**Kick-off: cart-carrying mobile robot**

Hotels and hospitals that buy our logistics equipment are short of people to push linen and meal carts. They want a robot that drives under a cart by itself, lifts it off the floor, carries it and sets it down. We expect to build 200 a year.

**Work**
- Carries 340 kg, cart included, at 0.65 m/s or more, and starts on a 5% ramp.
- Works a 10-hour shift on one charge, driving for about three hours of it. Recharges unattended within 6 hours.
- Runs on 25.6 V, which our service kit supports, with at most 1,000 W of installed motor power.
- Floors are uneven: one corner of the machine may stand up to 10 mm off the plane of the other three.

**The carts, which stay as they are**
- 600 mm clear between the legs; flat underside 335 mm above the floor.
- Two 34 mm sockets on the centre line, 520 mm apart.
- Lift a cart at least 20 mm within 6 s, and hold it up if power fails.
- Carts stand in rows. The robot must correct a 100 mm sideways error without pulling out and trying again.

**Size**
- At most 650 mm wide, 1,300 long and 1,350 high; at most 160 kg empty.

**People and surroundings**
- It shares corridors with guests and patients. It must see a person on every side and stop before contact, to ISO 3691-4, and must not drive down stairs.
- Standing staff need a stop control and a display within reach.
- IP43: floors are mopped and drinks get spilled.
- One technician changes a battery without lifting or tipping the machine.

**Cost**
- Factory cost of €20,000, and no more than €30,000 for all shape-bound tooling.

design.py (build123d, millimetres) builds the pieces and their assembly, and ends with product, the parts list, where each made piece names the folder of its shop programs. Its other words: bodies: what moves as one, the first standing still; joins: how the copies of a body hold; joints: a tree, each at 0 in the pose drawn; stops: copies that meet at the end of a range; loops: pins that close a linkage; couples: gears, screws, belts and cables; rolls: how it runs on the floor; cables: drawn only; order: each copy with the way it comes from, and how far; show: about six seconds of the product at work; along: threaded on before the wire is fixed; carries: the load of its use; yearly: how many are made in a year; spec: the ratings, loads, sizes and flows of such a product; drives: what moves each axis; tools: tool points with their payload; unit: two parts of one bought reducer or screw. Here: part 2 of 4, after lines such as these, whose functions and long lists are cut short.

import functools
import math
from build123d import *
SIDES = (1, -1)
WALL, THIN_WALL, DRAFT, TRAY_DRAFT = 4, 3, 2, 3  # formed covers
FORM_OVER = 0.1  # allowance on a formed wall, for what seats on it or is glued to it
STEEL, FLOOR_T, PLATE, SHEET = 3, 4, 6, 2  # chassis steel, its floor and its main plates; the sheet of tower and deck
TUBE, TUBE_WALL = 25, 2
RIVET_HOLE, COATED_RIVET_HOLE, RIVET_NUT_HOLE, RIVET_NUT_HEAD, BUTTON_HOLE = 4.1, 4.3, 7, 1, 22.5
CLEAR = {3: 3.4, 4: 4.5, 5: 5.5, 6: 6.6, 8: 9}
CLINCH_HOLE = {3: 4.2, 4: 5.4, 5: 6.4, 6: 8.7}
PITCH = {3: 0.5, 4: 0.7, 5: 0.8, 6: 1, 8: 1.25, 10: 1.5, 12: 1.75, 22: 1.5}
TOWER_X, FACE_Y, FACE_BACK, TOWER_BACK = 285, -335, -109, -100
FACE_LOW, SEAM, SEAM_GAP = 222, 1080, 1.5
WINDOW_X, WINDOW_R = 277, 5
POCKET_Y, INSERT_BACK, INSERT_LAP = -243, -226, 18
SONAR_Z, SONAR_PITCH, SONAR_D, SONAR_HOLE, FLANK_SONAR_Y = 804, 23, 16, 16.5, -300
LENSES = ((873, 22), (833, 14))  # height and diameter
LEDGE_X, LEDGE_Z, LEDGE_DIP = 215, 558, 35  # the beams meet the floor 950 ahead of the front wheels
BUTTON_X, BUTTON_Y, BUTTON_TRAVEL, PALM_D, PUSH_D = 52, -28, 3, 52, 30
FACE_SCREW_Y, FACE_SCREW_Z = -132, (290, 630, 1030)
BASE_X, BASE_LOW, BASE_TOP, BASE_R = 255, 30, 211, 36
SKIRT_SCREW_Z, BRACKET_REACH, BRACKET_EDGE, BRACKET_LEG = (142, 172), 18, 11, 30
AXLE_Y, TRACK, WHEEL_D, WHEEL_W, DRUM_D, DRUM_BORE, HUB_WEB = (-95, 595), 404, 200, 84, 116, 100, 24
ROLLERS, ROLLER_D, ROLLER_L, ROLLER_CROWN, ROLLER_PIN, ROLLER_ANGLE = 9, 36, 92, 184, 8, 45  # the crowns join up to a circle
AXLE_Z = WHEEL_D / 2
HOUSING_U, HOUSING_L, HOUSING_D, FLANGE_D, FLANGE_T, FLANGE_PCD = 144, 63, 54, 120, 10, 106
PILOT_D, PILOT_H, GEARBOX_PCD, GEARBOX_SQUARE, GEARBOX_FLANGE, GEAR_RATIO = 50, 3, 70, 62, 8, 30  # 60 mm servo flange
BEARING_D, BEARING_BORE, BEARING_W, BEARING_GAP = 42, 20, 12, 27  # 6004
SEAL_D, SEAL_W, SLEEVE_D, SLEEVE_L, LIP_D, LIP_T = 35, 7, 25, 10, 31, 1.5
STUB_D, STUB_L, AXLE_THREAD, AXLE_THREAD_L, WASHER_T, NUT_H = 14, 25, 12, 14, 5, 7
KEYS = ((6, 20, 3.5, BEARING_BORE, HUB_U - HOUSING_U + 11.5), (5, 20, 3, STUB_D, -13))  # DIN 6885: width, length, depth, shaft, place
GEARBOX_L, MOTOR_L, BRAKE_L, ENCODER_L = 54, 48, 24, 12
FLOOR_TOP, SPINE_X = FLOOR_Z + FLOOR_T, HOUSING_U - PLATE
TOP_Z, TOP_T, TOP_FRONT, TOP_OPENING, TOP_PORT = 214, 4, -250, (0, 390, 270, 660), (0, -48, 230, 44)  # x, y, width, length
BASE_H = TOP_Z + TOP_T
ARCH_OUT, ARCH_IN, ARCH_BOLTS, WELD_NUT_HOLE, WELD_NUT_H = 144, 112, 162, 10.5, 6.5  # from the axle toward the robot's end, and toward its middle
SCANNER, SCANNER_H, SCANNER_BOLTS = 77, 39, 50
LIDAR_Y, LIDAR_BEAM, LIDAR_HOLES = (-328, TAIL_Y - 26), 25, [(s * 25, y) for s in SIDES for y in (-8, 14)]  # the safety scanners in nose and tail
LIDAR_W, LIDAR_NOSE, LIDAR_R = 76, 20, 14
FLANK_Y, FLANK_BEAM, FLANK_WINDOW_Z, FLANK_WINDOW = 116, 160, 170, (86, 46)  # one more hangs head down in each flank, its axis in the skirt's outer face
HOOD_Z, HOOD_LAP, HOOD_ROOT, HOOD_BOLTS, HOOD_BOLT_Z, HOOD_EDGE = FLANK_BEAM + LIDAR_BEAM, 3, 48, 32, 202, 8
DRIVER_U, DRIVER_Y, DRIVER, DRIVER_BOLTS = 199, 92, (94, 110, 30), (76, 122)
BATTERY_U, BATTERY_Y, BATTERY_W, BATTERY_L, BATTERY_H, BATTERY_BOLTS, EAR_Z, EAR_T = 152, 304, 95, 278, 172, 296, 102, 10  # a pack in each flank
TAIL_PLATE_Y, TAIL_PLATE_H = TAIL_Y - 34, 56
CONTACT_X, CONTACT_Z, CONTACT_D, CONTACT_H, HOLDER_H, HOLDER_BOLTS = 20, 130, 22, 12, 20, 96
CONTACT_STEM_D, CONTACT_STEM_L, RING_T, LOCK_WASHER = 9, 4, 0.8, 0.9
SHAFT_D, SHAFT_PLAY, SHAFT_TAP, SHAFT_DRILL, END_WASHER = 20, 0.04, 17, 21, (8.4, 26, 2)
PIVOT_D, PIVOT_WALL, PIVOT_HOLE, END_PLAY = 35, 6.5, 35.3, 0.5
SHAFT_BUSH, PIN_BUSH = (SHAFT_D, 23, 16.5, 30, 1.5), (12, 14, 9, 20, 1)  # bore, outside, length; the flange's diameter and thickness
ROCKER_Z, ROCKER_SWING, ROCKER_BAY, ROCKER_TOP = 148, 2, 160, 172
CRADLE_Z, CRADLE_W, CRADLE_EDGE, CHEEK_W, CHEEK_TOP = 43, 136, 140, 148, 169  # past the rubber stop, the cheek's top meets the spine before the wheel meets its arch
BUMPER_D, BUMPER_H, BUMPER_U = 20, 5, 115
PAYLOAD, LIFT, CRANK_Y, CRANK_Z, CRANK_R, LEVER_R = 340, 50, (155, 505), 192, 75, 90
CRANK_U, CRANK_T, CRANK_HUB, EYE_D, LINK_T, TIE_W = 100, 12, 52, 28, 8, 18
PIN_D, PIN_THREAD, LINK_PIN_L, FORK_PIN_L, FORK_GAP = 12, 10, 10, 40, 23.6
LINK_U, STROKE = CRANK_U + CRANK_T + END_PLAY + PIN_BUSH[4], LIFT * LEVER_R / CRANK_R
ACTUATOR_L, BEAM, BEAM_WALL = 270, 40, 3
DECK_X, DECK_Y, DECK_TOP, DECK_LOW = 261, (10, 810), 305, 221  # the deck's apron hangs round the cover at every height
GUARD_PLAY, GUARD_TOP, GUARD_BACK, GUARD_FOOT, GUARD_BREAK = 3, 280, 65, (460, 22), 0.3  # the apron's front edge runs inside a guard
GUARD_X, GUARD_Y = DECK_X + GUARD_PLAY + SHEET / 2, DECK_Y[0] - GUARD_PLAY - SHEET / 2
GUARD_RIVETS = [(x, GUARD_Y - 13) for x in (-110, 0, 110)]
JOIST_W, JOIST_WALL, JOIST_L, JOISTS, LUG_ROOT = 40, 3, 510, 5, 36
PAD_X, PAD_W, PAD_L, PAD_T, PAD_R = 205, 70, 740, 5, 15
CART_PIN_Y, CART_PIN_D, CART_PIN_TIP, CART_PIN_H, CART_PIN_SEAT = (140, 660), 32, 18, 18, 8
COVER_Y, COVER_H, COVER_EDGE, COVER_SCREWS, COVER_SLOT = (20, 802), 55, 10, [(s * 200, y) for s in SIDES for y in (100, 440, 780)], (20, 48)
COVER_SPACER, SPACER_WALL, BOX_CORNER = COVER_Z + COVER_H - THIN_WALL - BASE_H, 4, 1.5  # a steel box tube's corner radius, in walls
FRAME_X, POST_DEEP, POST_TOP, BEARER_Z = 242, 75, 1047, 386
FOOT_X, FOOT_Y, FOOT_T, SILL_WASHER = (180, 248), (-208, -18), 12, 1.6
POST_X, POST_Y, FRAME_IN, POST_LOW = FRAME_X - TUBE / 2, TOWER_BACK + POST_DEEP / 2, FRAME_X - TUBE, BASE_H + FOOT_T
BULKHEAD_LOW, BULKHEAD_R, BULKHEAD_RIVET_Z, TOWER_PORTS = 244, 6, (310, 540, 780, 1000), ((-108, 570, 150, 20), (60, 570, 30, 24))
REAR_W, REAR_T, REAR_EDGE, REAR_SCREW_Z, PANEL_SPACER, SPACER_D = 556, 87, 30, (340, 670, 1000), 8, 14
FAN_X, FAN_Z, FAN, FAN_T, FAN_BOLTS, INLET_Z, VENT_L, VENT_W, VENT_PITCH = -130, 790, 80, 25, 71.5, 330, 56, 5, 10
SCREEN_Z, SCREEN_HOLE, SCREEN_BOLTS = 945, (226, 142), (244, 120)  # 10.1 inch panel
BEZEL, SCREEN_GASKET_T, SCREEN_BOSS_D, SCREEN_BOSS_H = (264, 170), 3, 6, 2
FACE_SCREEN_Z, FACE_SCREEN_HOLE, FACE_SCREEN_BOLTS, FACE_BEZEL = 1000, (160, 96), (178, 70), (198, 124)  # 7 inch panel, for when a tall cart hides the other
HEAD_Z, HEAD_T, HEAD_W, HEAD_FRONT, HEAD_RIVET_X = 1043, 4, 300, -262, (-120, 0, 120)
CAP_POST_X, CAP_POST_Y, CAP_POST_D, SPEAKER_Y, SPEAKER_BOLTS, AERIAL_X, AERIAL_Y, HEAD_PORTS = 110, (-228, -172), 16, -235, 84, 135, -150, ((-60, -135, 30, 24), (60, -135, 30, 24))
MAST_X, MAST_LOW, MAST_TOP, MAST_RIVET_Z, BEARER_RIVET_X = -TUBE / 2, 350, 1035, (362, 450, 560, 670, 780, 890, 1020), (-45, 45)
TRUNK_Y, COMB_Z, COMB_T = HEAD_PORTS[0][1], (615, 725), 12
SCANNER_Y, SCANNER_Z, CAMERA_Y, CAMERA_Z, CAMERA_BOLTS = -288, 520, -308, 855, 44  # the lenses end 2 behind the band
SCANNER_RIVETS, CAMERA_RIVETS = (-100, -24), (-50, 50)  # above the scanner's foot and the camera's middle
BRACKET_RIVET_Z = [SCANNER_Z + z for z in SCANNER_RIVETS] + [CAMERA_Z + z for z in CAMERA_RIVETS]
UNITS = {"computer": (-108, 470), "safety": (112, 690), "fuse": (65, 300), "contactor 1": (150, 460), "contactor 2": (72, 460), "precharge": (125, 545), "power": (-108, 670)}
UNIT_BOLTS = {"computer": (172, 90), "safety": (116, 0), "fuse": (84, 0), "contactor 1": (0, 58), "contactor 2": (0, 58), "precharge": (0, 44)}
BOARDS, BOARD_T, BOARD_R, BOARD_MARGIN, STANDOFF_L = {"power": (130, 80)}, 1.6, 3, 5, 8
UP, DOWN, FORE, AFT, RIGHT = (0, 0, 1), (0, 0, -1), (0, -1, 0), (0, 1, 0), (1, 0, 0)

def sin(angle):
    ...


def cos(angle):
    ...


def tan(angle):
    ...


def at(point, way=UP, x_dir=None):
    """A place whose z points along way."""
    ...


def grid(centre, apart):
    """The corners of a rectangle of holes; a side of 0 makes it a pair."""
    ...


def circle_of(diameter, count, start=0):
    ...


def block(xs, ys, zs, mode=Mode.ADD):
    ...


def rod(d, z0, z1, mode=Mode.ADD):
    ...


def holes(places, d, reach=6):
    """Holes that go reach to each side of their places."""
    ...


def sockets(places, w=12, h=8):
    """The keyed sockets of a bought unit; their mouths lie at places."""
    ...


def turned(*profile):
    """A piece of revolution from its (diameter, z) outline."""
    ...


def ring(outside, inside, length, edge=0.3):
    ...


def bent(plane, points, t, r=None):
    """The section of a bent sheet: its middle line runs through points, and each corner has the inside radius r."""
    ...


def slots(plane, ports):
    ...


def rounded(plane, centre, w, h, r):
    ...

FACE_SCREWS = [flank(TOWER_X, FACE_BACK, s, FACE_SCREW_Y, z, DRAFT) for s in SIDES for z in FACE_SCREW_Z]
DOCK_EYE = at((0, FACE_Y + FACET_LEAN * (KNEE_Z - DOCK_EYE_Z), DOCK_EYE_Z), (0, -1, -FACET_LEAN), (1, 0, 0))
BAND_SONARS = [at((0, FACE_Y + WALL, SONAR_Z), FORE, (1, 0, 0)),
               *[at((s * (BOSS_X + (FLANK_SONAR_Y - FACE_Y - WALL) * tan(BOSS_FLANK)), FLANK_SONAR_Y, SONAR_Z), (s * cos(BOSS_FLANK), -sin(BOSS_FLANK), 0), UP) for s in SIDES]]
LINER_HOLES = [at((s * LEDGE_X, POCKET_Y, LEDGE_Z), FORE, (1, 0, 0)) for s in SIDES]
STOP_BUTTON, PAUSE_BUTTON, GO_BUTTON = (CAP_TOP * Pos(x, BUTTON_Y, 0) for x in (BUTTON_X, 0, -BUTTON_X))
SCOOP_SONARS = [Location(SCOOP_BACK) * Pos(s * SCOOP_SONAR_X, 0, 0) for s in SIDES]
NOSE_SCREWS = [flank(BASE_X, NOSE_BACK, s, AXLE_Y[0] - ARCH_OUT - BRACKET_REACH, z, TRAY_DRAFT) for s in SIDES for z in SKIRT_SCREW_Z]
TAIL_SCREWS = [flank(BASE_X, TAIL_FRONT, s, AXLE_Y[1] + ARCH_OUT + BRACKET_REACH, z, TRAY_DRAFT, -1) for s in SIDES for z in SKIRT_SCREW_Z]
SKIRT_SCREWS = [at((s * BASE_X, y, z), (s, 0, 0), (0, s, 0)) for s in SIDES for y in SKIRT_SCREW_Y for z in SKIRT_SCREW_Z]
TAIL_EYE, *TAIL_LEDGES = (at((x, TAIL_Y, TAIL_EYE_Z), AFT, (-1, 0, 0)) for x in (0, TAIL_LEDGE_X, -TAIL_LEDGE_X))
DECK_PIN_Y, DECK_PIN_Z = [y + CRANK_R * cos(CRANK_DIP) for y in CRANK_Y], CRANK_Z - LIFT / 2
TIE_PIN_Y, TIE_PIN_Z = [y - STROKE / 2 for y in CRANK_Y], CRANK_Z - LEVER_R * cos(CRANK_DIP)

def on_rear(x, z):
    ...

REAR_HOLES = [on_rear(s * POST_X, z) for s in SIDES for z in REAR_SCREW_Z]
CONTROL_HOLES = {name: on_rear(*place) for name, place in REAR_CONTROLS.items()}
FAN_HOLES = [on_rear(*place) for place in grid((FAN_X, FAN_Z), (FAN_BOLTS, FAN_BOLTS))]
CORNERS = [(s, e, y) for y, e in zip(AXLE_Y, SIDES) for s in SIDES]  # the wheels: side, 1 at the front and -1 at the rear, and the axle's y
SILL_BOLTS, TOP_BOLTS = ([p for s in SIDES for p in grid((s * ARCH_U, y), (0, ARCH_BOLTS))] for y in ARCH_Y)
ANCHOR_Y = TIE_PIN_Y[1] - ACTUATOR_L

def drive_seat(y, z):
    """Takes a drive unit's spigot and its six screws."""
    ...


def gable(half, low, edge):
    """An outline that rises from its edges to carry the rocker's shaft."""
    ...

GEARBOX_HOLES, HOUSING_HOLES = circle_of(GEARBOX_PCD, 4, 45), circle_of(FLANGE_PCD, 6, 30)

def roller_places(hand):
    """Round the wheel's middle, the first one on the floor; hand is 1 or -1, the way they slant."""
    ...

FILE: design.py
def make_mecanum_roller():
    half, bore = ROLLER_L / 2, ROLLER_PIN / 2 + 0.05
    end = ROLLER_D / 2 - ROLLER_CROWN + math.sqrt(ROLLER_CROWN ** 2 - half ** 2)
    with BuildPart() as roller:
        with BuildSketch(Plane.XZ):
            with BuildLine():
                ThreePointArc((end, -half), (ROLLER_D / 2, 0), (end, half))
                Polyline((end, half), (bore, half), (bore, -half), (end, -half))
            make_face()
        revolve(axis=Axis.Z)
    return roller.part


INNER_SPACER, OUTER_SPACER, SEAL_SLEEVE = (SLEEVE_D, BEARING_BORE + 0.2, BEARING_GAP), (BEARING_D - 0.2, 36, BEARING_GAP), (SLEEVE_D, BEARING_BORE + 0.05, SLEEVE_L)


def make_inner_spacer():
    return ring(*INNER_SPACER)


def make_outer_spacer():
    return ring(*OUTER_SPACER)


def make_seal_sleeve():
    return ring(*SEAL_SLEEVE)


def make_bumper():
    return turned((0, -6), (4, -6), (4, 0), (BUMPER_D, 0), (BUMPER_D - 2, BUMPER_H - 2), (6, BUMPER_H), (0, BUMPER_H))


MOTOR_Z = -GEARBOX_L - MOTOR_L
MOTOR_SOCKET, ENCODER_SOCKET = (at((37, 0, z), (1, 0, 0), UP) for z in (14 - MOTOR_L, -13))


def make_gearbox_case():
    with BuildPart() as case:
        add(turned((37, PILOT_H), (PILOT_D - 1.05, PILOT_H), (PILOT_D - 0.05, PILOT_H - 0.5), (PILOT_D - 0.05, 0), (60, 0), (60, -GEARBOX_L), (20, -GEARBOX_L), (20, 3 - GEARBOX_L), (50, 3 - GEARBOX_L), (50, -26), (26.06, -26), (26.06, -1), (37, -1)))
        extrude(rounded(Plane.XY, (0, 0), GEARBOX_SQUARE, GEARBOX_SQUARE, 6), amount=-GEARBOX_FLANGE)
        rod(26.06, -26, 0, Mode.SUBTRACT)
        rod(37, -1, 0, Mode.SUBTRACT)
        holes(GEARBOX_HOLES, CLEAR[5], GEARBOX_FLANGE)
    return case.part


def make_gearbox_output():
    """Hollow output shaft and planet carrier; the teeth are left out."""
    with BuildPart() as output:
        add(turned((STUB_D, 0), (30, 0), (30, -0.9), (26, -0.9), (26, -26.2), (46, -26.2), (46, -31), (0, -31), (0, -STUB_L - 1), (STUB_D, -STUB_L - 1)))
        block((0, STUB_D / 2 + 2.3), (-KEYS[1][0] / 2, KEYS[1][0] / 2), (-STUB_L, 0), Mode.SUBTRACT)
        with Locations(*circle_of(31, 3)):
            rod(18, -31, 5 - GEARBOX_L)
    return output.part


def make_motor_stator():
    with BuildPart() as stator:
        add(turned((10.06, 0), (58, 0), (60, -1), (60, -8), (57, -8), (57, 20 - MOTOR_L), (60, 20 - MOTOR_L), (60, -MOTOR_L), (10.06, -MOTOR_L), (10.06, 8 - MOTOR_L), (29, 8 - MOTOR_L), (29, -8), (10.06, -8)))
        block((26, 32), (-7, 7), (4 - MOTOR_L, -6))  # the brake and the encoder are wired to this box too
        sockets([MOTOR_SOCKET], 18, 12)
        sockets([ENCODER_SOCKET], 10, 8)
    return stator.part


def make_motor_rotor():
    """Sun pinion, magnets, brake disc and code disc on one shaft."""
    return turned((0, 21), (12, 21), (12, 5), (10, 5), (10, -8.2), (28, -8.2), (28, 8.2 - MOTOR_L), (10, 8.2 - MOTOR_L), (10, -MOTOR_L - 1), (42, -MOTOR_L - 1), (42, -MOTOR_L - 5), (8, -MOTOR_L - 5),
                  (8, -MOTOR_L - BRAKE_L - 5), (30, -MOTOR_L - BRAKE_L - 5), (30, -MOTOR_L - BRAKE_L - 6), (0, -MOTOR_L - BRAKE_L - 6))


def make_motor_brake():
    return turned((46, 0), (56, 0), (56, 1 - BRAKE_L), (54, -BRAKE_L), (10, -BRAKE_L), (10, -5.2), (46, -5.2))


def make_motor_encoder():
    return turned((36, 0), (44, 0), (44, 2 - ENCODER_L), (40, -ENCODER_L), (0, -ENCODER_L), (0, -9), (36, -9))


def make_bearing_inner_ring():
    return ring(27, BEARING_BORE, BEARING_W)


def make_bearing_outer_ring():
    return ring(BEARING_D, 27.2, BEARING_W)


def make_shaft_seal():
    return turned((SEAL_D - 0.7, 0), (SEAL_D, 0.7), (SEAL_D, SEAL_W), (27.6, SEAL_W), (27.6, 5), (SLEEVE_D, 2), (28, 0.4), (29.5, 1.2), (29, 5), (32.4, 5), (32.4, 0))


def make_key(width, length):
    with BuildPart() as key:
        extrude(slots(Plane.XY, [(0, 0, length, width)]), amount=width)
    return key.part


# ---------------------------------------------------------------- rocker and lift
ROCKER_SHAFT_L, CRANK_SHAFT_L = ROCKER_BAY + 2 * PLATE, 2 * HOUSING_U
ROCKER_TUBE_L, CRANK_TUBE_L = (gap - 2 * (SHAFT_BUSH[4] + END_PLAY) for gap in (ROCKER_BAY, 2 * SPINE_X))
BUSH_SEAT, SHAFT_EDGE = SHAFT_BUSH[2] + 1, 1


def box_tube(w, h, wall, length):
    """Steel, along z from 0."""
    with BuildPart() as stock:
        with BuildSketch():
            RectangleRounded(w, h, BOX_CORNER * wall)
            RectangleRounded(w - 2 * wall, h - 2 * wall, (BOX_CORNER - 1) * wall, mode=Mode.SUBTRACT)
        extrude(amount=length)
    return stock.part


def pivot_tube(length):
    """Reamed at both ends for its bushes."""
    seat, half = SHAFT_BUSH[1], length / 2
    end = [(PIVOT_D, half), (seat + 1, half), (seat, half - 0.5), (seat, half - BUSH_SEAT), (PIVOT_D - 2 * PIVOT_WALL, half - BUSH_SEAT - 0.3)]
    return turned(*end, *[(d, -z) for d, z in reversed(end)])


def make_rocker_tube():
    return pivot_tube(ROCKER_TUBE_L)


def make_crank_tube():
    return pivot_tube(CRANK_TUBE_L)


def pivot_shaft(length):
    """Tapped M8 at both ends, for the screws and washers that hold it between its two plates."""
    d, half, core = SHAFT_D - SHAFT_PLAY, length / 2, 8 - PITCH[8]
    end = [(d, half - SHAFT_EDGE), (d - 2 * SHAFT_EDGE, half), (8, half), (8, half - SHAFT_TAP), (core, half - SHAFT_TAP), (core, half - SHAFT_DRILL), (0, half - SHAFT_DRILL - 2)]
    return turned(*end, *[(d, -z) for d, z in reversed(end)])


def make_rocker_shaft():
    return pivot_shaft(ROCKER_SHAFT_L)


def make_crank_shaft():
    return pivot_shaft(CRANK_SHAFT_L)


def make_cradle():
    """The channel in which the two front gear motors lie."""
    y, z = (CRADLE_W - FLOOR_T) / 2, CRADLE_Z + FLOOR_T / 2
    with BuildPart() as cradle:
        extrude(bent(Plane.YZ, [(-y, ROCKER_TOP), (-y, z), (y, z), (y, ROCKER_TOP)], FLOOR_T), SPINE_X, both=True)
        with BuildSketch(Plane.XZ):
            Polygon(*gable(SPINE_X, 0, CRADLE_EDGE), align=None)
        extrude(amount=CRADLE_W, both=True, mode=Mode.INTERSECT)
        holes([at((0, 0, ROCKER_Z), AFT)], PIVOT_HOLE, CRADLE_W)
    return cradle.part


def make_cradle_cheek():
    with BuildPart() as cheek:
        with BuildSketch() as flat:
            with Locations((0, (CRADLE_Z + CHEEK_TOP) / 2 - AXLE_Z)):
                Rectangle(CHEEK_W, CHEEK_TOP - CRADLE_Z)
            fillet(flat.vertices().group_by(Axis.Y)[-1], 16)
            fillet(flat.vertices().group_by(Axis.Y)[0], 3)
        extrude(amount=PLATE)
        drive_seat(0, 0)
    return cheek.part


def levers(*arms):
    """The outline of a hub with tapered arms, each (length, angle), that end in eyes."""
    with BuildSketch() as sketch:
        Circle(CRANK_HUB / 2)
        for length, angle in arms:
            taper = math.degrees(math.asin((CRANK_HUB - EYE_D) / 2 / length))
            edge = [(x + d / 2 * sin(taper), d / 2 * cos(taper)) for x, d in ((length, EYE_D), (0, CRANK_HUB))]
            Polygon(*edge, *[(x, -y) for x, y in reversed(edge)], rotation=angle, align=None)
            with Locations((length * cos(angle), length * sin(angle))):
                Circle(EYE_D / 2)
        Circle(PIVOT_HOLE / 2, mode=Mode.SUBTRACT)
    return sketch.sketch


def make_bell_crank():
    """Its arm carries the deck, and its lever a tie rod."""
    with BuildPart() as crank:
        extrude(levers((CRANK_R, 0), (LEVER_R, -90)), amount=CRANK_T)
        fillet([e for e in crank.edges().filter_by(Axis.Z) if abs(e.center().X + e.center().Y) < 5 and e.center().X > PIVOT_HOLE / 2], 12)
        holes([(CRANK_R, 0), (0, -LEVER_R)], PIN_THREAD, CRANK_T + 1)
    return crank.part


def make_drive_lever():
    """Two of these make the fork that the actuator pushes."""
    with BuildPart() as lever:
        extrude(levers((LEVER_R, -90)), amount=LINK_T)
        holes([(0, -LEVER_R)], PIN_D, LINK_T + 1)
    return lever.part


def make_tie_rod():
    length = CRANK_Y[1] - CRANK_Y[0]
    with BuildPart() as tie:
        with BuildSketch() as flat:
            Rectangle(length, TIE_W)
            with Locations(*grid((0, 0), (length, 0))):
                Circle(EYE_D / 2)
            fillet([v for v in flat.vertices() if abs(abs(v.Y) - TIE_W / 2) < 0.01], 20)
        extrude(amount=LINK_T)
        holes(grid((0, 0), (length, 0)), PIN_BUSH[1], LINK_T + 1)
    return tie.part


def lug(foot, bore, root=EYE_D):
    """An eye whose foot, root wide at y = foot, is welded to a box tube."""
    edge = sorted([(EYE_D / 2, 0), (root / 2, foot)], key=lambda point: point[1])
    with BuildPart() as eye:
        with BuildSketch():
            Polygon(*edge, *[(-x, y) for x, y in reversed(edge)], align=None)
            Circle(EYE_D / 2)
        extrude(amount=LINK_T)
        holes([(0, 0)], bore, LINK_T + 1)
    return eye.part


def make_anchor_lug():
    return lug(FLOOR_TOP + BEAM - TIE_PIN_Z, PIN_D)


def make_anchor_beam():
    """Takes the actuator's thrust to the spines and the floor; its hole vents it for welding."""
    with BuildPart() as beam:
        add(box_tube(BEAM, BEAM, BEAM_WALL, 2 * SPINE_X))
        holes([BEAM_VENT], CLEAR[5], BEAM_WALL + 1)
    return beam.part


BEAM_VENT = at((BEAM / 2, 0, SPINE_X), (1, 0, 0))
JOIST_Z = DECK_TOP - SHEET - TUBE
JOIST_Y = [DECK_PIN_Y[0] + (k - 1) * (CRANK_Y[1] - CRANK_Y[0]) / 2 for k in range(JOISTS)]


def make_deck_lug():
    return lug(JOIST_Z - DECK_PIN_Z, PIN_BUSH[1], LUG_ROOT)


def make_deck_joist():
    return box_tube(JOIST_W, TUBE, JOIST_WALL, JOIST_L)


def make_deck_pan():
    """Its origin lies in the middle of its top."""
    x, y, apron = DECK_X - SHEET / 2, (DECK_Y[1] - DECK_Y[0] - SHEET) / 2, DECK_LOW - DECK_TOP
    with BuildPart() as pan:
        for plane, half, width in ((Plane.XZ, x, y), (Plane.YZ, y, x)):
            extrude(bent(plane, [(-half, apron), (-half, -SHEET / 2), (half, -SHEET / 2), (half, apron)], SHEET), width - 2 * SHEET, both=True)
        holes([(0, y - sum(DECK_Y) / 2) for y in CART_PIN_Y], CLINCH_HOLE[6])
    return pan.part


def make_deck_guard(brushed=True):
    """Keeps fingers off the top plate where the deck's apron comes down on it, at the front and round both corners."""
    width, reach = GUARD_FOOT
    fence, low = [(GUARD_X, GUARD_BACK), (GUARD_X, GUARD_Y), (-GUARD_X, GUARD_Y), (-GUARD_X, GUARD_BACK)], BASE_H + 2 * SHEET
    with BuildPart() as guard:
        extrude(bent(Plane.XY.offset(low), fence, SHEET), GUARD_TOP - low, dir=UP)
        fillet(guard.edges().filter_by(Axis.X).group_by(Axis.Y)[-1], 6)
        if brushed:
            chamfer(guard.edges().sort_by(SortBy.LENGTH)[-4:], GUARD_BREAK)
        extrude(bent(Plane.YZ, [(GUARD_Y - reach, BASE_H + SHEET / 2), (GUARD_Y, BASE_H + SHEET / 2), (GUARD_Y, low + SHEET)], SHEET), width / 2, both=True)
        holes([(x, y, BASE_H) for x, y in GUARD_RIVETS], COATED_RIVET_HOLE)
    return guard.part


def make_deck_pad():
    with BuildPart() as pad:
        extrude(rounded(Plane.XY, (0, 0), PAD_W, PAD_L, PAD_R), amount=PAD_T)
    return pad.part


CART_PIN, CART_PIN_BORE = [(CART_PIN_TIP, CART_PIN_H), (CART_PIN_D, PAD_T), (CART_PIN_D, 0)], 11.5


def make_cart_pin():
    """A cone that centres the cart as the deck rises."""
    return turned(*CART_PIN, (CLEAR[6], 0), (CLEAR[6], CART_PIN_SEAT), (CART_PIN_BORE, CART_PIN_SEAT), (CART_PIN_BORE, CART_PIN_H))


ACTUATOR_SOCKETS = {name: at((x, 70, 38), AFT, UP) for name, x in (("supply", 10), ("bus", -10))}
ACTUATOR_NOSE, PISTON = ACTUATOR_L - 42, 15


def actuator_eye(z, way):
    """A flat eye round a pin at z, on a neck that runs off along way."""
    with Locations(at((0, 0, z), (1, 0, 0))):
        rod(26, END_PLAY - FORK_GAP / 2, FORK_GAP / 2 - END_PLAY)
    rod(20, z, z + 20 * way)
    holes([at((0, 0, z), (1, 0, 0))], PIN_D + 0.05, FORK_GAP)


def make_actuator_case():
    """Gear case, motor and guide tube; z runs from the rear eye along the rod, and y up."""
    guide = ACTUATOR_NOSE - 20
    with BuildPart() as case:
        actuator_eye(0, 1)
        extrude(slots(Plane.XY.offset(18), [(0, 22, 48, 92)]), amount=40)
        block((-16, 16), (50, 65), (26, 50))
        rod(38, 58, ACTUATOR_NOSE)
        with Locations((0, 44, 0)):
            rod(44, 58, 170)
        rod(25.1, guide, ACTUATOR_NOSE, Mode.SUBTRACT)
        rod(32.1, guide - STROKE - PISTON, guide, Mode.SUBTRACT)
        sockets(ACTUATOR_SOCKETS.values())
    return case.part


def make_actuator_rod():
    """Its nut runs between the two ends of the tube's bore; the screw is left out."""
    low = ACTUATOR_NOSE - 20 - STROKE - PISTON
    with BuildPart() as ram:
        rod(32, low, low + PISTON)
        rod(25, low, ACTUATOR_L - 20)
        actuator_eye(ACTUATOR_L, -1)
    return ram.part


def make_bush(bore, outside, length, flange, t):
    return turned((bore + 0.05, t), (flange, t), (flange, 0), (outside, 0), (outside, t - length + 0.8), (outside - 0.9, t - length), (bore + 0.05, t - length))


def make_shoulder_screw(length):
    with BuildPart() as screw:
        add(turned((0, -16), (8.2, -16), (PIN_THREAD, -15.1), (PIN_THREAD, -3), (7.9, -3), (7.9, 0), (PIN_D - 0.7, 0), (PIN_D - 0.02, 0.4), (PIN_D - 0.02, length), (18, length), (18, length + 7.3), (16.6, length + 8), (0, length + 8)))
        extrude(hexagon(6, length + 8), amount=-4.9, mode=Mode.SUBTRACT)
    return screw.part


# ---------------------------------------------------------------- tower frame
def wall_hole(way, z, d, deep=TUBE):
    """A hole through the tube's wall that faces way."""
    return at((way[0] * TUBE / 2, way[1] * deep / 2, z), (*way, 0)), d


TUBES = {  # depth, length, the holes of the loose tube, and those that are drilled in a jig once the frame is welded
    "tower post": (POST_DEEP, POST_TOP - POST_LOW, [],
                   [wall_hole((0, e), z - POST_LOW, d, POST_DEEP) for e, d, heights in ((-1, RIVET_HOLE, BULKHEAD_RIVET_Z), (1, RIVET_NUT_HOLE, REAR_SCREW_Z)) for z in heights]),
    "bearer": (TUBE, 2 * FRAME_IN, [wall_hole((0, -1), FRAME_IN, RIVET_HOLE)], [wall_hole((-1, 0), FRAME_IN + x, RIVET_HOLE) for x in BEARER_RIVET_X]),  # the first hole is a vent
    "head rail": (TUBE, 2 * FRAME_X, [], [wall_hole((-1, 0), FRAME_X + x, RIVET_HOLE) for x in HEAD_RIVET_X]),
    "sensor mast": (TUBE, MAST_TOP - MAST_LOW, [wall_hole(way, z - MAST_LOW, RIVET_HOLE) for way, heights in (((0, 1), MAST_RIVET_Z), ((-1, 0), BRACKET_RIVET_Z)) for z in heights], []),
}


def frame_tube(name):
    deep, length, before, after = TUBES[name]
    with BuildPart() as member:
        with BuildSketch():
            Rectangle(TUBE, deep)
            Rectangle(TUBE - 2 * TUBE_WALL, deep - 2 * TUBE_WALL, mode=Mode.SUBTRACT)
        extrude(amount=length)
        for place, d in before + after:
            holes([place], d, TUBE_WALL + 1)
    return member.part


def make_tower_post():
    return frame_tube("tower post")


def make_bearer():
    return frame_tube("bearer")


def make_head_rail():
    return frame_tube("head rail")


def make_sensor_mast():
    """Stiffens the bulkhead from the bearer to the head rail, and gives scanner and camera one flat face."""
    return frame_tube("sensor mast")


def make_tower_foot():
    """The left one is the right one turned over."""
    with BuildPart() as foot:
        extrude(rounded(Plane.XY, (sum(FOOT_X) / 2, sum(FOOT_Y) / 2), FOOT_X[1] - FOOT_X[0], FOOT_Y[1] - FOOT_Y[0], 6), amount=FOOT_T)
        holes(SILL_BOLTS[:2], CLEAR[8], FOOT_T + 1)
    return foot.part


# ---------------------------------------------------------------- inside the tower
BULKHEAD_Y = TOWER_BACK - SHEET
MAST_Y = BULKHEAD_Y - TUBE / 2
HEAD_RIVETS = [(x, POST_TOP + TUBE / 2) for x in HEAD_RIVET_X]
BULKHEAD_RIVETS = [(s * POST_X, z) for s in SIDES for z in BULKHEAD_RIVET_Z] + [(x, BEARER_Z) for x in BEARER_RIVET_X]
UNIT_HOLES = [p for name, apart in UNIT_BOLTS.items() for p in grid(UNITS[name], apart)]


def board_holes(name):
    return grid((0, 0), [size - 2 * BOARD_MARGIN for size in BOARDS[name]])


STANDOFFS = [(UNITS[name][0] + x, UNITS[name][1] + y) for name in BOARDS for x, y in board_holes(name)]


def make_bulkhead():
    """Takes the face on its two flanges, and the electrics on its back."""
    def flange(y):
        return TOWER_X - (WALL + SHEET / 2) / cos(DRAFT) + (y - FACE_BACK) * tan(DRAFT), y

    half = [flange(FACE_SCREW_Y - 16), flange(TOWER_BACK - SHEET / 2)]
    with BuildPart() as bulkhead:
        extrude(bent(Plane.XY.offset(BULKHEAD_LOW), half + [(-x, y) for x, y in reversed(half)], SHEET, BULKHEAD_R), SEAM - BULKHEAD_LOW, dir=UP)
        extrude(slots(Plane.XZ, TOWER_PORTS), amount=-BULKHEAD_Y, mode=Mode.SUBTRACT)
        holes([at((x, TOWER_BACK, z), FORE) for x, z in BULKHEAD_RIVETS + HEAD_RIVETS], CLEAR[4])  # wide, for the welded frame's tolerance
        for places, d in (([(0, z) for z in MAST_RIVET_Z], RIVET_HOLE), (UNIT_HOLES, CLINCH_HOLE[4]), (STANDOFFS, CLINCH_HOLE[3])):
            holes([at((x, TOWER_BACK, z), FORE) for x, z in places], d)
        holes(FACE_SCREWS, CLINCH_HOLE[5], 8)
    return bulkhead.part


def make_camera_bracket():
    """A flat plate on the mast's side. Its origin is level with the camera, in the bulkhead's face."""
    nose, root = CAMERA_Y - BULKHEAD_Y - 9, CAMERA_RIVETS[1] + 10
    with BuildPart() as bracket:
        with BuildSketch() as flat:
            Polygon((-2, -root), (-2, root), (-TUBE, root), (nose, 30), (nose, -30), (-TUBE, -root), align=None)
            fillet(flat.vertices(), 3)
        extrude(amount=STEEL)
        holes([(-TUBE / 2, z) for z in CAMERA_RIVETS], COATED_RIVET_HOLE)
        holes(grid((CAMERA_Y - BULKHEAD_Y, 0), (0, CAMERA_BOLTS)), CLEAR[3])
    return bracket.part


SCANNER_HOLES = grid((0, 0), (SCANNER_BOLTS, SCANNER_BOLTS - 10))


def make_scanner_bracket():
    """A web on the mast's side, its top folded over into a tongue that reaches into the laser slot."""
    reach, middle, clear = BULKHEAD_Y - INSERT_BACK - 4, SCANNER_Y - BULKHEAD_Y, TUBE + 5
    with BuildPart() as bracket:
        block((MAST_X - STEEL, MAST_X), (-reach, -2), (SCANNER_RIVETS[0] - 8, -15))
        extrude(bent(Plane.XZ.offset(clear), [(MAST_X - STEEL / 2, -20), (MAST_X - STEEL / 2, -STEEL / 2), (34, -STEEL / 2)], STEEL), reach - clear, dir=FORE)
        block((MAST_X + 6, 34), (-reach, middle), (-STEEL, 0))
        extrude(rounded(Plane.XY, (0, middle), 68, 60, 6), amount=-STEEL)
        holes([at((MAST_X, -TUBE / 2, z), (1, 0, 0)) for z in SCANNER_RIVETS], COATED_RIVET_HOLE)
        holes([(x, middle + y) for x, y in SCANNER_HOLES], CLEAR[3])
    return bracket.part


CAP_POSTS = [(s * CAP_POST_X, y) for y in CAP_POST_Y for s in SIDES]
SPEAKER_HOLES, AERIALS = grid((0, SPEAKER_Y), (SPEAKER_BOLTS, 0)), [(s * AERIAL_X, AERIAL_Y) for s in SIDES]


def make_head_shelf():
    half, depth = HEAD_W / 2 + 6, BULKHEAD_Y - HEAD_FRONT
    with BuildPart() as shelf:
        extrude(bent(Plane.YZ, [(-HEAD_T / 2, SEAM - HEAD_Z - 2), (-HEAD_T / 2, HEAD_T / 2), (-depth, HEAD_T / 2)], HEAD_T), HEAD_W / 2 - 4, both=True)
        extrude(bent(Plane.XZ.offset(10), [(-half, 22), (-half, HEAD_T / 2), (half, HEAD_T / 2), (half, 22)], HEAD_T), depth - 10, dir=FORE)
        extrude(slots(Plane((0, -BULKHEAD_Y, 0)), HEAD_PORTS), amount=HEAD_T, mode=Mode.SUBTRACT)
        holes([at((x, 0, z - HEAD_Z), FORE) for x, z in HEAD_RIVETS], RIVET_HOLE)
        for places, d in ((CAP_POSTS, CLEAR[5]), (SPEAKER_HOLES, CLINCH_HOLE[4]), (AERIALS, CLINCH_HOLE[6])):
            holes([(x, y - BULKHEAD_Y) for x, y in places], d)
    return shelf.part


# ---------------------------------------------------------------- electrics
def bare_board(name):
    with BuildPart() as board:
        extrude(rounded(Plane.XY, (0, 0), *BOARDS[name], BOARD_R), amount=BOARD_T)
        holes(board_holes(name), 3.2)
    return board.part


def make_power_board():
    return bare_board("power")


POWER_SOCKET, POWER_WAYS = (20, 14), ("in", "out", "plus", "minus", "link", "front motor", "rear motor")  # 80 A a pole


def cased_unit(size, bolts, plugs, fins=0, screw=4):
    """A bought box on a mounting plate 3 thick."""
    w, d, h = size
    with BuildPart() as unit:
        extrude(rounded(Plane.XY, (0, 0), w, d, 4), amount=h)
        extrude(rounded(Plane.XY, (0, 0), max(w, bolts[0] + 12), max(d, bolts[1] + 12), 4), amount=3)
        holes(grid((0, 0), bolts), CLEAR[screw])
        if fins:
            with Locations((0, 0, h)):
                with GridLocations(0, 9, 1, fins):
                    Box(w, 6, 16, mode=Mode.SUBTRACT)
        for name, place in plugs.items():
            sockets([place], *POWER_SOCKET if name in POWER_WAYS else ())
    return unit.part

COMPUTER_SOCKETS = {
    "face screen": at((54, -66, 14), FORE, (1, 0, 0)),  # its lead rises between those of the scanner and the dock eye
    **{name: at((-63 + 18 * k, -66, 32), FORE, (1, 0, 0)) for k, name in enumerate(("aerial 2", "aerial 1", "speaker", "buttons", "sonars", "camera", "scanner", "dock eye"))},
    **{name: at((86, -30 + 20 * k, 20), (1, 0, 0), UP) for k, name in enumerate(("screen", "supply", "cart reader", "safety"))},
    **{name: at((-70 + 20 * k, 66, 36), AFT, (1, 0, 0)) for k, name in enumerate(("left lidar", "low sonars", "front lidar", "tail eye", "rear lidar", "drivers", "battery", "right lidar"))},
}
SAFETY_WAYS = ("supply", "stop", "front ledges", "computer", "release", "coil 1", "front lidar", "rear lidar", "rear ledges", "left driver", "right driver", "coil 2")
SAFETY_SOCKETS = {**{name: at((-40 + 16 * (k % 6), 20 * (-1) ** (1 + k // 6), 46), UP, (1, 0, 0)) for k, name in enumerate(SAFETY_WAYS)},
                  **{name: at((x, 36, 31), AFT, (1, 0, 0)) for name, x in (("left lidar", -16), ("right lidar", -2))}}
DRIVER_WAYS = ("front motor", "front encoder", "plus", "enable", "bus in", "bus out", "rear motor", "rear encoder", "minus", "lift")
DRIVER_SOCKETS = {name: at((16 * (-1) ** k, -44 + 22 * (k // 2), DRIVER[2] + 6), UP, (1, 0, 0)) for k, name in enumerate(DRIVER_WAYS)}
FUSE_SOCKETS = {name: at((x, 0, 32), UP, (1, 0, 0)) for name, x in (("in", 22), ("out", -2), ("board", -24))}
CONTACTOR_SOCKETS = {**{name: at((s * 27, 0, 44), (s, 0, 0), AFT) for name, s in (("in", 1), ("out", -1))},  # each main stud has a tap for a thin lead
                     **{name: at((x, -27, z), FORE, (1, 0, 0)) for name, x, z in (("in tap", 10, 46), ("out tap", -10, 46), ("coil", 10, 26))}}
PRECHARGE_SOCKETS = {name: at((0, y, 22), UP, (1, 0, 0)) for name, y in (("feed", -8), ("load", 8))}
STOP_LEAD_X, LEDGE_LEAD_X = TOWER_PORTS[1][0] - 5, TOWER_PORTS[1][0] + 6
TRUNK = [(UNITS["computer"][0] + COMPUTER_SOCKETS[name].position.X, d) for name, d in (("aerial 2", 3), ("aerial 1", 3), ("speaker", 3), ("buttons", 3.5), ("sonars", 3.5), ("camera", 4.5), ("face screen", 4.5))] + [(STOP_LEAD_X, 4.5)]


def make_cable_comb():
    """Holds the leads that rise in the tower; each is pressed in through its slit."""
    left, right, reach = TRUNK[0][0] - 12, TRUNK[-1][0] + 12, BULKHEAD_Y - TRUNK_Y
    with BuildPart() as comb:
        with BuildSketch():
            with Locations(((left + right) / 2, -(reach + 8) / 2)):
                RectangleRounded(right - left, reach + 8, 2)
            Rectangle(TUBE + 2, 2 * TUBE + 2, mode=Mode.SUBTRACT)  # round the mast
            for x, d in TRUNK:
                with Locations((x, -reach)):
                    Circle(d / 2, mode=Mode.SUBTRACT)
                    Rectangle(2, 10, align=(Align.CENTER, Align.MAX), mode=Mode.SUBTRACT)
        extrude(amount=COMB_T)
    return comb.part


def make_computer():
    return cased_unit((160, 120, 54), UNIT_BOLTS["computer"], COMPUTER_SOCKETS, 12)


def make_safety_controller():
    return cased_unit((104, 60, 40), UNIT_BOLTS["safety"], SAFETY_SOCKETS)


def make_motor_driver():
    return cased_unit(DRIVER, DRIVER_BOLTS, DRIVER_SOCKETS, screw=3)


def make_main_fuse():
    return cased_unit((70, 28, 26), UNIT_BOLTS["fuse"], FUSE_SOCKETS)


def make_contactor():
    return cased_unit((42, 42, 56), UNIT_BOLTS["contactor 1"], CONTACTOR_SOCKETS)


def make_precharge_resistor():
    return cased_unit((18, 30, 16), UNIT_BOLTS["precharge"], PRECHARGE_SOCKETS)


BATTERY_SOCKETS = {name: at((2, y, z), (-1, 0, 0), UP) for name, y, z in (("plus", -30, 118), ("link", 0, 118), ("minus", 30, 118), ("bus in", -25, 38), ("bus out", 25, 38), ("charge", 0, 38))}


def make_battery():
    """Its origin lies on the floor plate, against the spine; its sockets look through the spine's window."""
    inner = BATTERY_U - HOUSING_U
    with BuildPart() as pack:
        block((inner, inner + BATTERY_W), (-BATTERY_L / 2, BATTERY_L / 2), (0, BATTERY_H))
        fillet(pack.edges(), 6)
        block((inner + BATTERY_W - 18, inner + BATTERY_W), (-45, 45), (115, 145), Mode.SUBTRACT)  # hand grip
        block((inner + BATTERY_W - 4, inner + BATTERY_W), (-45, 45), (135, 145))
        for e in SIDES:
            extrude(rounded(Plane.YZ, (e * (BATTERY_BOLTS / 2 - 10), EAR_Z - FLOOR_TOP), 40, 24, 6), amount=EAR_T)
        holes([at((0, e * BATTERY_BOLTS / 2, EAR_Z - FLOOR_TOP), (1, 0, 0)) for e in SIDES], CLEAR[6], EAR_T + 1)
        for name, place in BATTERY_SOCKETS.items():
            sockets([place], *POWER_SOCKET if name in POWER_WAYS else ())
    return pack.part


SCANNER_SOCKET, CAMERA_SOCKET, SPEAKER_SOCKET = (at(point, AFT, (1, 0, 0)) for point in ((0, SCANNER / 2 + 6, 9), (0, 19, 0), (0, 21, 16)))
SONAR_SOCKETS = [at((s * SONAR_PITCH / 2, 0, -16), DOWN, (1, 0, 0)) for s in SIDES]
LIDAR_SOCKETS = {name: at((x, 42, 66), UP, (1, 0, 0)) for name, x in (("safety", 12), ("data", -12))}
FLANK_LIDAR_SOCKETS = {name: at((0, 64, z), AFT, (1, 0, 0)) for name, z in (("safety", 14), ("data", 30))}
SCREEN_SOCKETS = [at((0, y, -20), DOWN, (1, 0, 0)) for y in (26, 12)]
FACE_SCREEN_SOCKET = at((-54, -20, -20), DOWN, (1, 0, 0))
FAN_SOCKET = at((FAN / 2 + 6, 0, -18), (1, 0, 0), AFT)


def make_laser_scanner():
    with BuildPart() as scanner:
        extrude(rounded(Plane.XY, (0, 0), SCANNER, SCANNER, 22), amount=18)
        add(turned((0, 18), (70, 18), (70, 22), (66, 22), (66, 34), (70, 34), (68, SCANNER_H), (0, SCANNER_H)))
        holes(SCANNER_HOLES, 3, 8)
        sockets([SCANNER_SOCKET])
    return scanner.part


def make_sonar():
    """Its origin lies on the inner face of its cover; sender and receiver look through it."""
    with BuildPart() as sonar:
        extrude(rounded(Plane.XY, (0, 0), 46, 22, 3), amount=-10)
        with Locations(*grid((0, 0), (SONAR_PITCH, 0))):
            rod(SONAR_D, 0, WALL)
            rod(SONAR_D - 3, WALL - 1, WALL, Mode.SUBTRACT)
        sockets(SONAR_SOCKETS)
    return sonar.part


def make_safety_scanner(outlets):
    """Its origin lies under the head, which looks toward -y and to both sides; the electronics stand behind."""
    with BuildPart() as scanner:
        extrude(rounded(Plane.XY, (0, 39 - LIDAR_NOSE), LIDAR_W, 78, LIDAR_R), amount=LIDAR_BEAM - 10)
        extrude(rounded(Plane.XY, (0, 42), LIDAR_W, 32, LIDAR_R), amount=60)
        add(Pos(0, 0, LIDAR_BEAM) * turned((0, -10), (39, -10), (39, -6), (36, -6), (36, 6), (39, 6), (38, 10), (0, 10)))
        holes(LIDAR_HOLES, 3, 8)
        sockets(outlets.values())
    return scanner.part


def make_depth_camera():
    with BuildPart() as camera:
        extrude(rounded(Plane.XZ, (0, 0), -2 * MAST_X, 70, 4), amount=13, both=True)
        for z, d in LENSES:
            with Locations(at((0, -13, z - CAMERA_Z), FORE)):
                rod(d, 0, 5)
                rod(d - 5, 4, 5, Mode.SUBTRACT)
        holes([at((MAST_X, 0, j * CAMERA_BOLTS / 2), (1, 0, 0)) for j in SIDES], 3, 7)
        sockets([CAMERA_SOCKET])
    return camera.part


BARREL_L, BARREL_END = 14, 36
BARREL_SOCKET = at((0, 0, -BARREL_END), DOWN, (1, 0, 0))


def barrel(collar, height, recess, depth):
    """The body of a control for a 22 mm panel hole."""
    with BuildPart() as body:
        add(turned((0, height - depth), (recess, height - depth), (recess, height), (collar - 1.6, height), (collar, height - 0.8), (collar, 0), (22, 0), (22, -BARREL_L), (19, -BARREL_L), (19, 6 - BARREL_END), (0, 6 - BARREL_END)))
        sockets([BARREL_SOCKET], 14, 10)
    return body.part


def make_button_body():
    return barrel(28, 2, 14.1, 10 + BUTTON_TRAVEL)


def button_head(d):
    low = 2 + BUTTON_TRAVEL
    with BuildPart() as head:
        rod(d, low, low + 6)
        fillet(head.edges().group_by(Axis.Z)[-1], 3)
        rod(14, -8, low)
    return head.part


def make_dock_eye():
    return barrel(25, 1.5, 16, 1)


def make_cart_reader():
    return barrel(30, 3, 18, 1.5)


def make_ledge_sensor():
    """Its window looks LEDGE_DIP below the axis, toward -y."""
    window = Plane((0, 0, 11), x_dir=(1, 0, 0), z_dir=(0, -sin(LEDGE_DIP), cos(LEDGE_DIP)))
    with BuildPart() as sensor:
        add(barrel(26, 24, 16, 1))
        split(bisect_by=window, keep=Keep.BOTTOM)
        holes([Location(window)], 16, 1)
    return sensor.part


KNOB_SEAT = [(0, -9), (15.2, -9), (15.2, -6.9), (12.1, -6.9), (12.1, 5)]


def make_isolator_body():
    """It goes in from behind the panel, and its nut from the front."""
    shoulder = -WALL - FORM_OVER
    with BuildPart() as body:
        add(turned(*KNOB_SEAT, (22, 5), (22, shoulder), (48, shoulder), (48, 8 - BARREL_END), (44, 6 - BARREL_END), (0, 6 - BARREL_END)))
        sockets([BARREL_SOCKET], 18, 12)
    return body.part


def make_isolator_knob():
    with BuildPart() as knob:
        rod(15, -8.9, -7)
        rod(12, -7, 5.1)
        rod(21, 5.1, 6.5)
        extrude(rounded(Plane.XY.offset(6.5), (0, 0), 6, 20, 2.5), amount=8.4)
    return knob.part


def make_touchscreen(bezel=BEZEL, hole=SCREEN_HOLE, bolts=SCREEN_BOLTS, view=(217, 136), outlets=SCREEN_SOCKETS):
    """The bosses under its bezel stand on the cover, and set the gasket's squeeze."""
    with BuildPart() as screen:
        extrude(rounded(Plane.XY, (0, 0), *bezel, 8), amount=8)
        chamfer(screen.edges().group_by(Axis.Z)[-1], 2)
        extrude(rounded(Plane.XY, (0, 0), hole[0] - 2, hole[1] - 2, WINDOW_R), amount=-14)
        extrude(rounded(Plane.XY.offset(8), (0, 0), *view, 1), amount=-0.6, mode=Mode.SUBTRACT)
        with Locations(*grid((0, 0), bolts)):
            rod(SCREEN_BOSS_D, -SCREEN_BOSS_H, 0)
        holes(grid((0, 0), bolts), 3, 7)
        sockets(outlets)
    return screen.part


def make_speaker():
    with BuildPart() as speaker:
        add(cased_unit((70, 30, 32), (SPEAKER_BOLTS, 0), {"lead": SPEAKER_SOCKET}))
        extrude(slots(Plane.XZ.offset(15), [(0, 18, 56, 22)]), amount=-3, mode=Mode.SUBTRACT)
    return speaker.part


def make_aerial():
    return turned((0, -9), (6, -9), (6, 0), (13, 0), (13, 10), (10, 14), (8, 78), (5, 80), (0, 80))


def make_fan():
    with BuildPart() as fan:
        extrude(rounded(Plane.XY, (0, 0), FAN, FAN, 5), amount=-FAN_T)
        rod(FAN - 4, -FAN_T, 0, Mode.SUBTRACT)
        rod(32, -FAN_T, -2)
        for k in range(7):
            with Locations(Rot(0, 0, 360 * k / 7) * Pos(25, 0, -11) * Rot(35, 0, 0)):
                Box(22, 20, 1.2)
        block((-FAN / 2 + 1, FAN / 2 - 1), (-2, 2), (-FAN_T, 3 - FAN_T))
        holes(grid((0, 0), (FAN_BOLTS, FAN_BOLTS)), CLEAR[4], FAN_T)
        sockets([FAN_SOCKET])
    return fan.part


GUARD_WIRE = 1.6


def make_fan_guard():
    """Wire rings on two spokes; the wire is drawn square"""
    corners = grid((0, 0), (FAN_BOLTS, FAN_BOLTS))
    with BuildPart() as guard:
        with BuildSketch():
            for d in range(FAN - 4, 10, -14):
                Circle(d / 2 + GUARD_WIRE / 2)
                Circle(d / 2 - GUARD_WIRE / 2, mode=Mode.SUBTRACT)
            for s in SIDES:
                Rectangle(FAN_BOLTS / cos(45), GUARD_WIRE, rotation=s * 45)
            with Locations(*corners):
                Circle(CLEAR[4] / 2 + GUARD_WIRE)
                Circle(CLEAR[4] / 2, mode=Mode.SUBTRACT)
        extrude(amount=-GUARD_WIRE)
    return guard.part


def make_grommet(length, width, t):
    """Lines a slot in a sheet that lies from z = 0 to t."""
    with BuildPart() as grommet:
        extrude(slots(Plane.XY, [(0, 0, length, width)]), amount=t)
        for z in (-1.5, t):
            extrude(slots(Plane.XY.offset(z), [(0, 0, length + 3, width + 3)]), amount=1.5)
        extrude(slots(Plane.XY.offset(-1.5), [(0, 0, length - 4, width - 4)]), amount=t + 3, mode=Mode.SUBTRACT)
    return grommet.part


# ---------------------------------------------------------------- fasteners
def hexagon(flats, z=0):
    with BuildSketch(Plane.XY.offset(z)) as sketch:
        RegularPolygon(flats / 2, 6, major_radius=False)
    return sketch.sketch


def make_screw(standard, d, length):
    shank = [(0, -length), (0.8 * d, -length), (d, 0.1 * d - length)]
    if standard == "ISO7380":
        head, tip, key = {3: (5.7, 1.65, 2), 4: (7.6, 2.2, 2.5), 5: (9.5, 2.75, 3), 6: (10.5, 3.3, 4), 8: (14, 4.4, 5)}[d]
        crown = [(d, 0), (head, 0), (head, 0.2 * tip), (0.85 * head, 0.65 * tip), (1.2 * key, tip)]
    else:
        head, tip, key = {5: (8.5, 5, 4), 8: (13, 8, 6)}[d]
        crown = [(d, 0), (head, 0), (head, 0.9 * tip), (0.9 * head, tip)]
    with BuildPart() as screw:
        add(turned(*shank, *crown, (0, tip)))
        extrude(hexagon(key, tip), amount=-0.35 * d, mode=Mode.SUBTRACT)
    return screw.part


def make_sill_screw():
    """Its washer is captive."""
    with BuildPart() as screw:
        add(Pos(0, 0, SILL_WASHER) * make_screw("ISO4762", 8, 30))
        rod(16, 0, SILL_WASHER)
    return screw.part


def make_nut(d, flats, height, collar=0):
    with BuildPart() as nut:
        extrude(hexagon(flats), amount=height)
        rod(0.94 * flats, 0, height + collar)
        rod(d, 0, height + collar, Mode.SUBTRACT)
    return nut.part


def make_weld_nut():
    with BuildPart() as nut:
        extrude(hexagon(14), amount=WELD_NUT_H)
        rod(WELD_NUT_HOLE - 0.1, -0.9, 0)
        rod(8, -0.9, WELD_NUT_H, Mode.SUBTRACT)
    return nut.part


def make_washer(inside, outside, t):
    return turned((inside, 0), (outside, 0), (outside, t), (inside, t))


def make_clinch_nut(d):
    body, height = {4: (7.9, 2), 5: (8.7, 2), 6: (11, 4)}[d]
    return turned((d, -0.9), (CLINCH_HOLE[d], -0.9), (CLINCH_HOLE[d], 0), (body, 0), (body, height), (d, height))


def make_rivet(grip):
    return turned((0, 1.7), (4, 1.5), (8.4, 0.6), (8.4, 0), (4, 0), (4, -grip), (5.8, -grip - 0.6), (5.8, -grip - 2), (4, -grip - 4), (0, -grip - 4))


def make_rivet_nut():  # drawn without the bulge that setting gives it
    return turned((5.6, RIVET_NUT_HEAD), (10, RIVET_NUT_HEAD), (10, 0), (RIVET_NUT_HOLE, 0), (RIVET_NUT_HOLE, -12), (5, -12), (5, -6.5), (5.6, -6.5))


# ---------------------------------------------------------------- places
def sunk(places, depth, turn=False):
    """The same places, depth further in; turned round if they face the other way there."""
    return [place * Pos(0, 0, -depth) * Rot(180 * turn, 0, 0) for place in places]


def seated(places):
    return sunk(places, -FORM_OVER)


def level(points, z, way=UP):
    return [at((x, y, z), way) for x, y in points]


def across(u, y, z, way=1):
    """Right and left, u from the middle; they face outward, or inward if way is -1."""
    return [at((s * u, y, z), (way * s, 0, 0), UP) for s in SIDES]


def drives(u=HOUSING_U):
    """On the four axles."""
    return [place for y in AXLE_Y for place in across(u, y, AXLE_Z)]


def plates(u, t, y=0, z=0):
    """Two upright plates t thick, u from the middle, whose own x and y are the robot's y and z."""
    return [at((x, y, z), RIGHT, AFT) for x in (u, -u - t)]


def ends(places, length):
    return [place * at((0, 0, e * length / 2), (0, 0, e)) for place in places for e in SIDES]


def bracket_places(screws, toward):
    """Behind each pair of a cover's screws; toward gives the way along y in which each leg lies."""
    return [Pos(0, 0, (SKIRT_SCREW_Z[1] - SKIRT_SCREW_Z[0]) / 2) * place * Rot(0, 0, 180 * (place.x_axis.direction.Y * way < 0)) for place, way in zip(sunk(screws[::2], WALL), toward)]


def unit(name, y=TOWER_BACK):
    return at((UNITS[name][0], y, UNITS[name][1]), AFT, RIGHT)


SIDE_NAMES, CORNER_NAMES = ["right", "left"], ["front right", "front left", "rear right", "rear left"]
SKIRT_BRACKETS, END_BRACKETS = bracket_places(SKIRT_SCREWS, (-1, -1, 1, 1) * 2), bracket_places(NOSE_SCREWS + TAIL_SCREWS, (1, 1, -1, -1))
WHEELS = drives(TRACK / 2)
ROLLER_PLACES = [[wheel * place for place in roller_places(s * e)] for wheel, (s, e, _) in zip(WHEELS, CORNERS)]  # on the floor, the rollers' axes lie round the robot's middle
ROCKER, CRANKS = at((0, AXLE_Y[0], ROCKER_Z), AFT, RIGHT), [at((0, y, CRANK_Z), RIGHT, AFT) for y in CRANK_Y]
SHAFT_ENDS = ends([ROCKER], ROCKER_SHAFT_L) + ends(CRANKS, CRANK_SHAFT_L)
LINK_EYES = [(y, z) for ys, z in ((TIE_PIN_Y, TIE_PIN_Z), (DECK_PIN_Y, DECK_PIN_Z)) for y in ys]
FORK_PINS = [at((-FORK_PIN_L / 2, y, TIE_PIN_Z), RIGHT, UP) for y in (ANCHOR_Y, TIE_PIN_Y[1])]
ACTUATOR = at((0, ANCHOR_Y, TIE_PIN_Z), AFT, (-1, 0, 0))
TAIL_PLATE = at((0, TAIL_PLATE_Y, CONTACT_Z), AFT, RIGHT)
HOLDER = TAIL_PLATE * Pos(0, 0, STEEL)
CONTACTS = [HOLDER * Pos(s * CONTACT_X, 0, HOLDER_H - 2) for s in SIDES]
RING_TERMINALS = [place * at((0, 0, -CONTACT_STEM_L), DOWN, (0, -1, 0)) for place in CONTACTS]
BATTERIES = [at((s * HOUSING_U, BATTERY_Y, FLOOR_TOP), UP, (s, 0, 0)) for s in SIDES]
DRIVERS = [Pos(s * DRIVER_U, DRIVER_Y, FLOOR_TOP) for s in SIDES]
LIDARS = [at((0, y, FLOOR_TOP), UP, (e, 0, 0)) for y, e in zip(LIDAR_Y, SIDES)]
HOODS = [at((s * BASE_X, FLANK_Y, HOOD_Z), UP, (s, 0, 0)) for s in SIDES]
FLANK_LIDARS = [place * at((0, 0, 0), DOWN, FORE) for place in HOODS]
UPPER_SCANNER, BOARD_Y = Pos(0, SCANNER_Y, SCANNER_Z), BULKHEAD_Y + STANDOFF_L
SONARS = sunk(BAND_SONARS, THIN_WALL) + sunk(SCOOP_SONARS, WALL)
REAR_COVER = at((0, POST_Y + POST_DEEP / 2 + RIVET_NUT_HEAD + PANEL_SPACER + WALL - REAR_T, SEAM), AFT, RIGHT)
ISOLATOR, RELEASE_BUTTON, READER, SCREEN_SEAT = seated([REAR_COVER * Pos(*p) for p in (*CONTROL_HOLES.values(), on_rear(0, SCREEN_Z))])
SCREEN, FAN_SEAT = SCREEN_SEAT * Pos(0, 0, SCREEN_BOSS_H), REAR_COVER * Pos(*on_rear(FAN_X, FAN_Z)) * Pos(0, 0, -WALL)
FACE_SEAT = at((0, FACE_Y - FORM_OVER, FACE_SCREEN_Z), FORE, RIGHT)
FACE_SCREEN = FACE_SEAT * Pos(0, 0, SCREEN_BOSS_H)
EYES, LEDGES = seated([DOCK_EYE, TAIL_EYE]), LINER_HOLES + seated(TAIL_LEDGES)
PANEL_NUTS = (sunk([STOP_BUTTON, PAUSE_BUTTON, GO_BUTTON, DOCK_EYE, TAIL_EYE], WALL, True) + sunk(LEDGES[:2], THIN_WALL + FORM_OVER, True)
              + sunk([*LEDGES[2:], RELEASE_BUTTON, READER], WALL + FORM_OVER, True) + [ISOLATOR])
REAR_SCREWS, FAN_SCREWS = ([REAR_COVER * Pos(*p) for p in found] for found in (REAR_HOLES, FAN_HOLES))
CART_PINS = [(0, y) for y in CART_PIN_Y]

# Every set of fasteners: its piece and its places. A fastener goes in against its own z.
FIXINGS = {
    "arch nuts": ("Weld nut M8", level(SILL_BOLTS + TOP_BOLTS, TOP_Z - STEEL, DOWN)),
    "aerial nuts": ("Clinch nut M6", level(AERIALS, HEAD_Z, DOWN)),
    "cart pin nuts": ("Clinch nut M6", level(CART_PINS, DECK_TOP - SHEET, DOWN)),
    "face nuts": ("Clinch nut M5", sunk(FACE_SCREWS, WALL + SHEET, True)),
    "bracket nuts": ("Clinch nut M5", sunk(SKIRT_SCREWS + NOSE_SCREWS + TAIL_SCREWS, WALL + STEEL, True)),
    "cover nuts": ("Clinch nut M5", level(COVER_SCREWS, TOP_Z, DOWN)),
    "unit nuts": ("Clinch nut M4", [at((x, BULKHEAD_Y, z), FORE) for x, z in UNIT_HOLES]),
    "speaker nuts": ("Clinch nut M4", level(SPEAKER_HOLES, HEAD_Z, DOWN)),
    "standoffs": ("Standoff M3x8", [at((x, BULKHEAD_Y, z), AFT) for x, z in STANDOFFS]),
    "post inserts": ("Insert M5", level(CAP_POSTS, HEAD_Z + HEAD_T, DOWN)),
    "rear nuts": ("Rivet nut M5", sunk(REAR_SCREWS, WALL + PANEL_SPACER + RIVET_NUT_HEAD)),
    **{f"{name} gearbox": ("Screw M5x16", [place * at((x, y, -GEARBOX_FLANGE), DOWN) for x, y in GEARBOX_HOLES]) for name, place in zip(CORNER_NAMES, drives())},
    **{f"{name} housing": ("Screw M6x16", [place * Pos(x, y, FLANGE_T) for x, y in HOUSING_HOLES]) for name, place in zip(CORNER_NAMES, drives())},
    "batteries": ("Screw M6x16", [place for y, z in grid((BATTERY_Y, EAR_Z), (BATTERY_BOLTS, 0)) for place in across(HOUSING_U + EAR_T, y, z)]),
    "cart pins": ("Screw M6x16", level(CART_PINS, DECK_TOP + CART_PIN_SEAT)),
    "rocker washers": ("Shaft washer", SHAFT_ENDS[:2]),
    "crank washers": ("Shaft washer", SHAFT_ENDS[2:]),
    "rocker shaft": ("Screw M8x16", sunk(SHAFT_ENDS[:2], -END_WASHER[2])),
    "crank shafts": ("Screw M8x16", sunk(SHAFT_ENDS[2:], -END_WASHER[2])),
    **{name: ("Link pin", across(CRANK_U + CRANK_T, *eye)) for name, eye in zip(("front tie pins", "rear tie pins", "front deck pins", "rear deck pins"), LINK_EYES)},
    **{f"{name} pin": ("Fork pin", [place]) for name, place in zip(("anchor", "fork"), FORK_PINS)},
    **{f"{name} nut": ("Nut M10", sunk([place], 0, True)) for name, place in zip(("anchor", "fork"), FORK_PINS)},
    "top plate": ("Screw M8x16", level(TOP_BOLTS, BASE_H)),
    "sills": ("Sill screw", level(SILL_BOLTS, POST_LOW)),
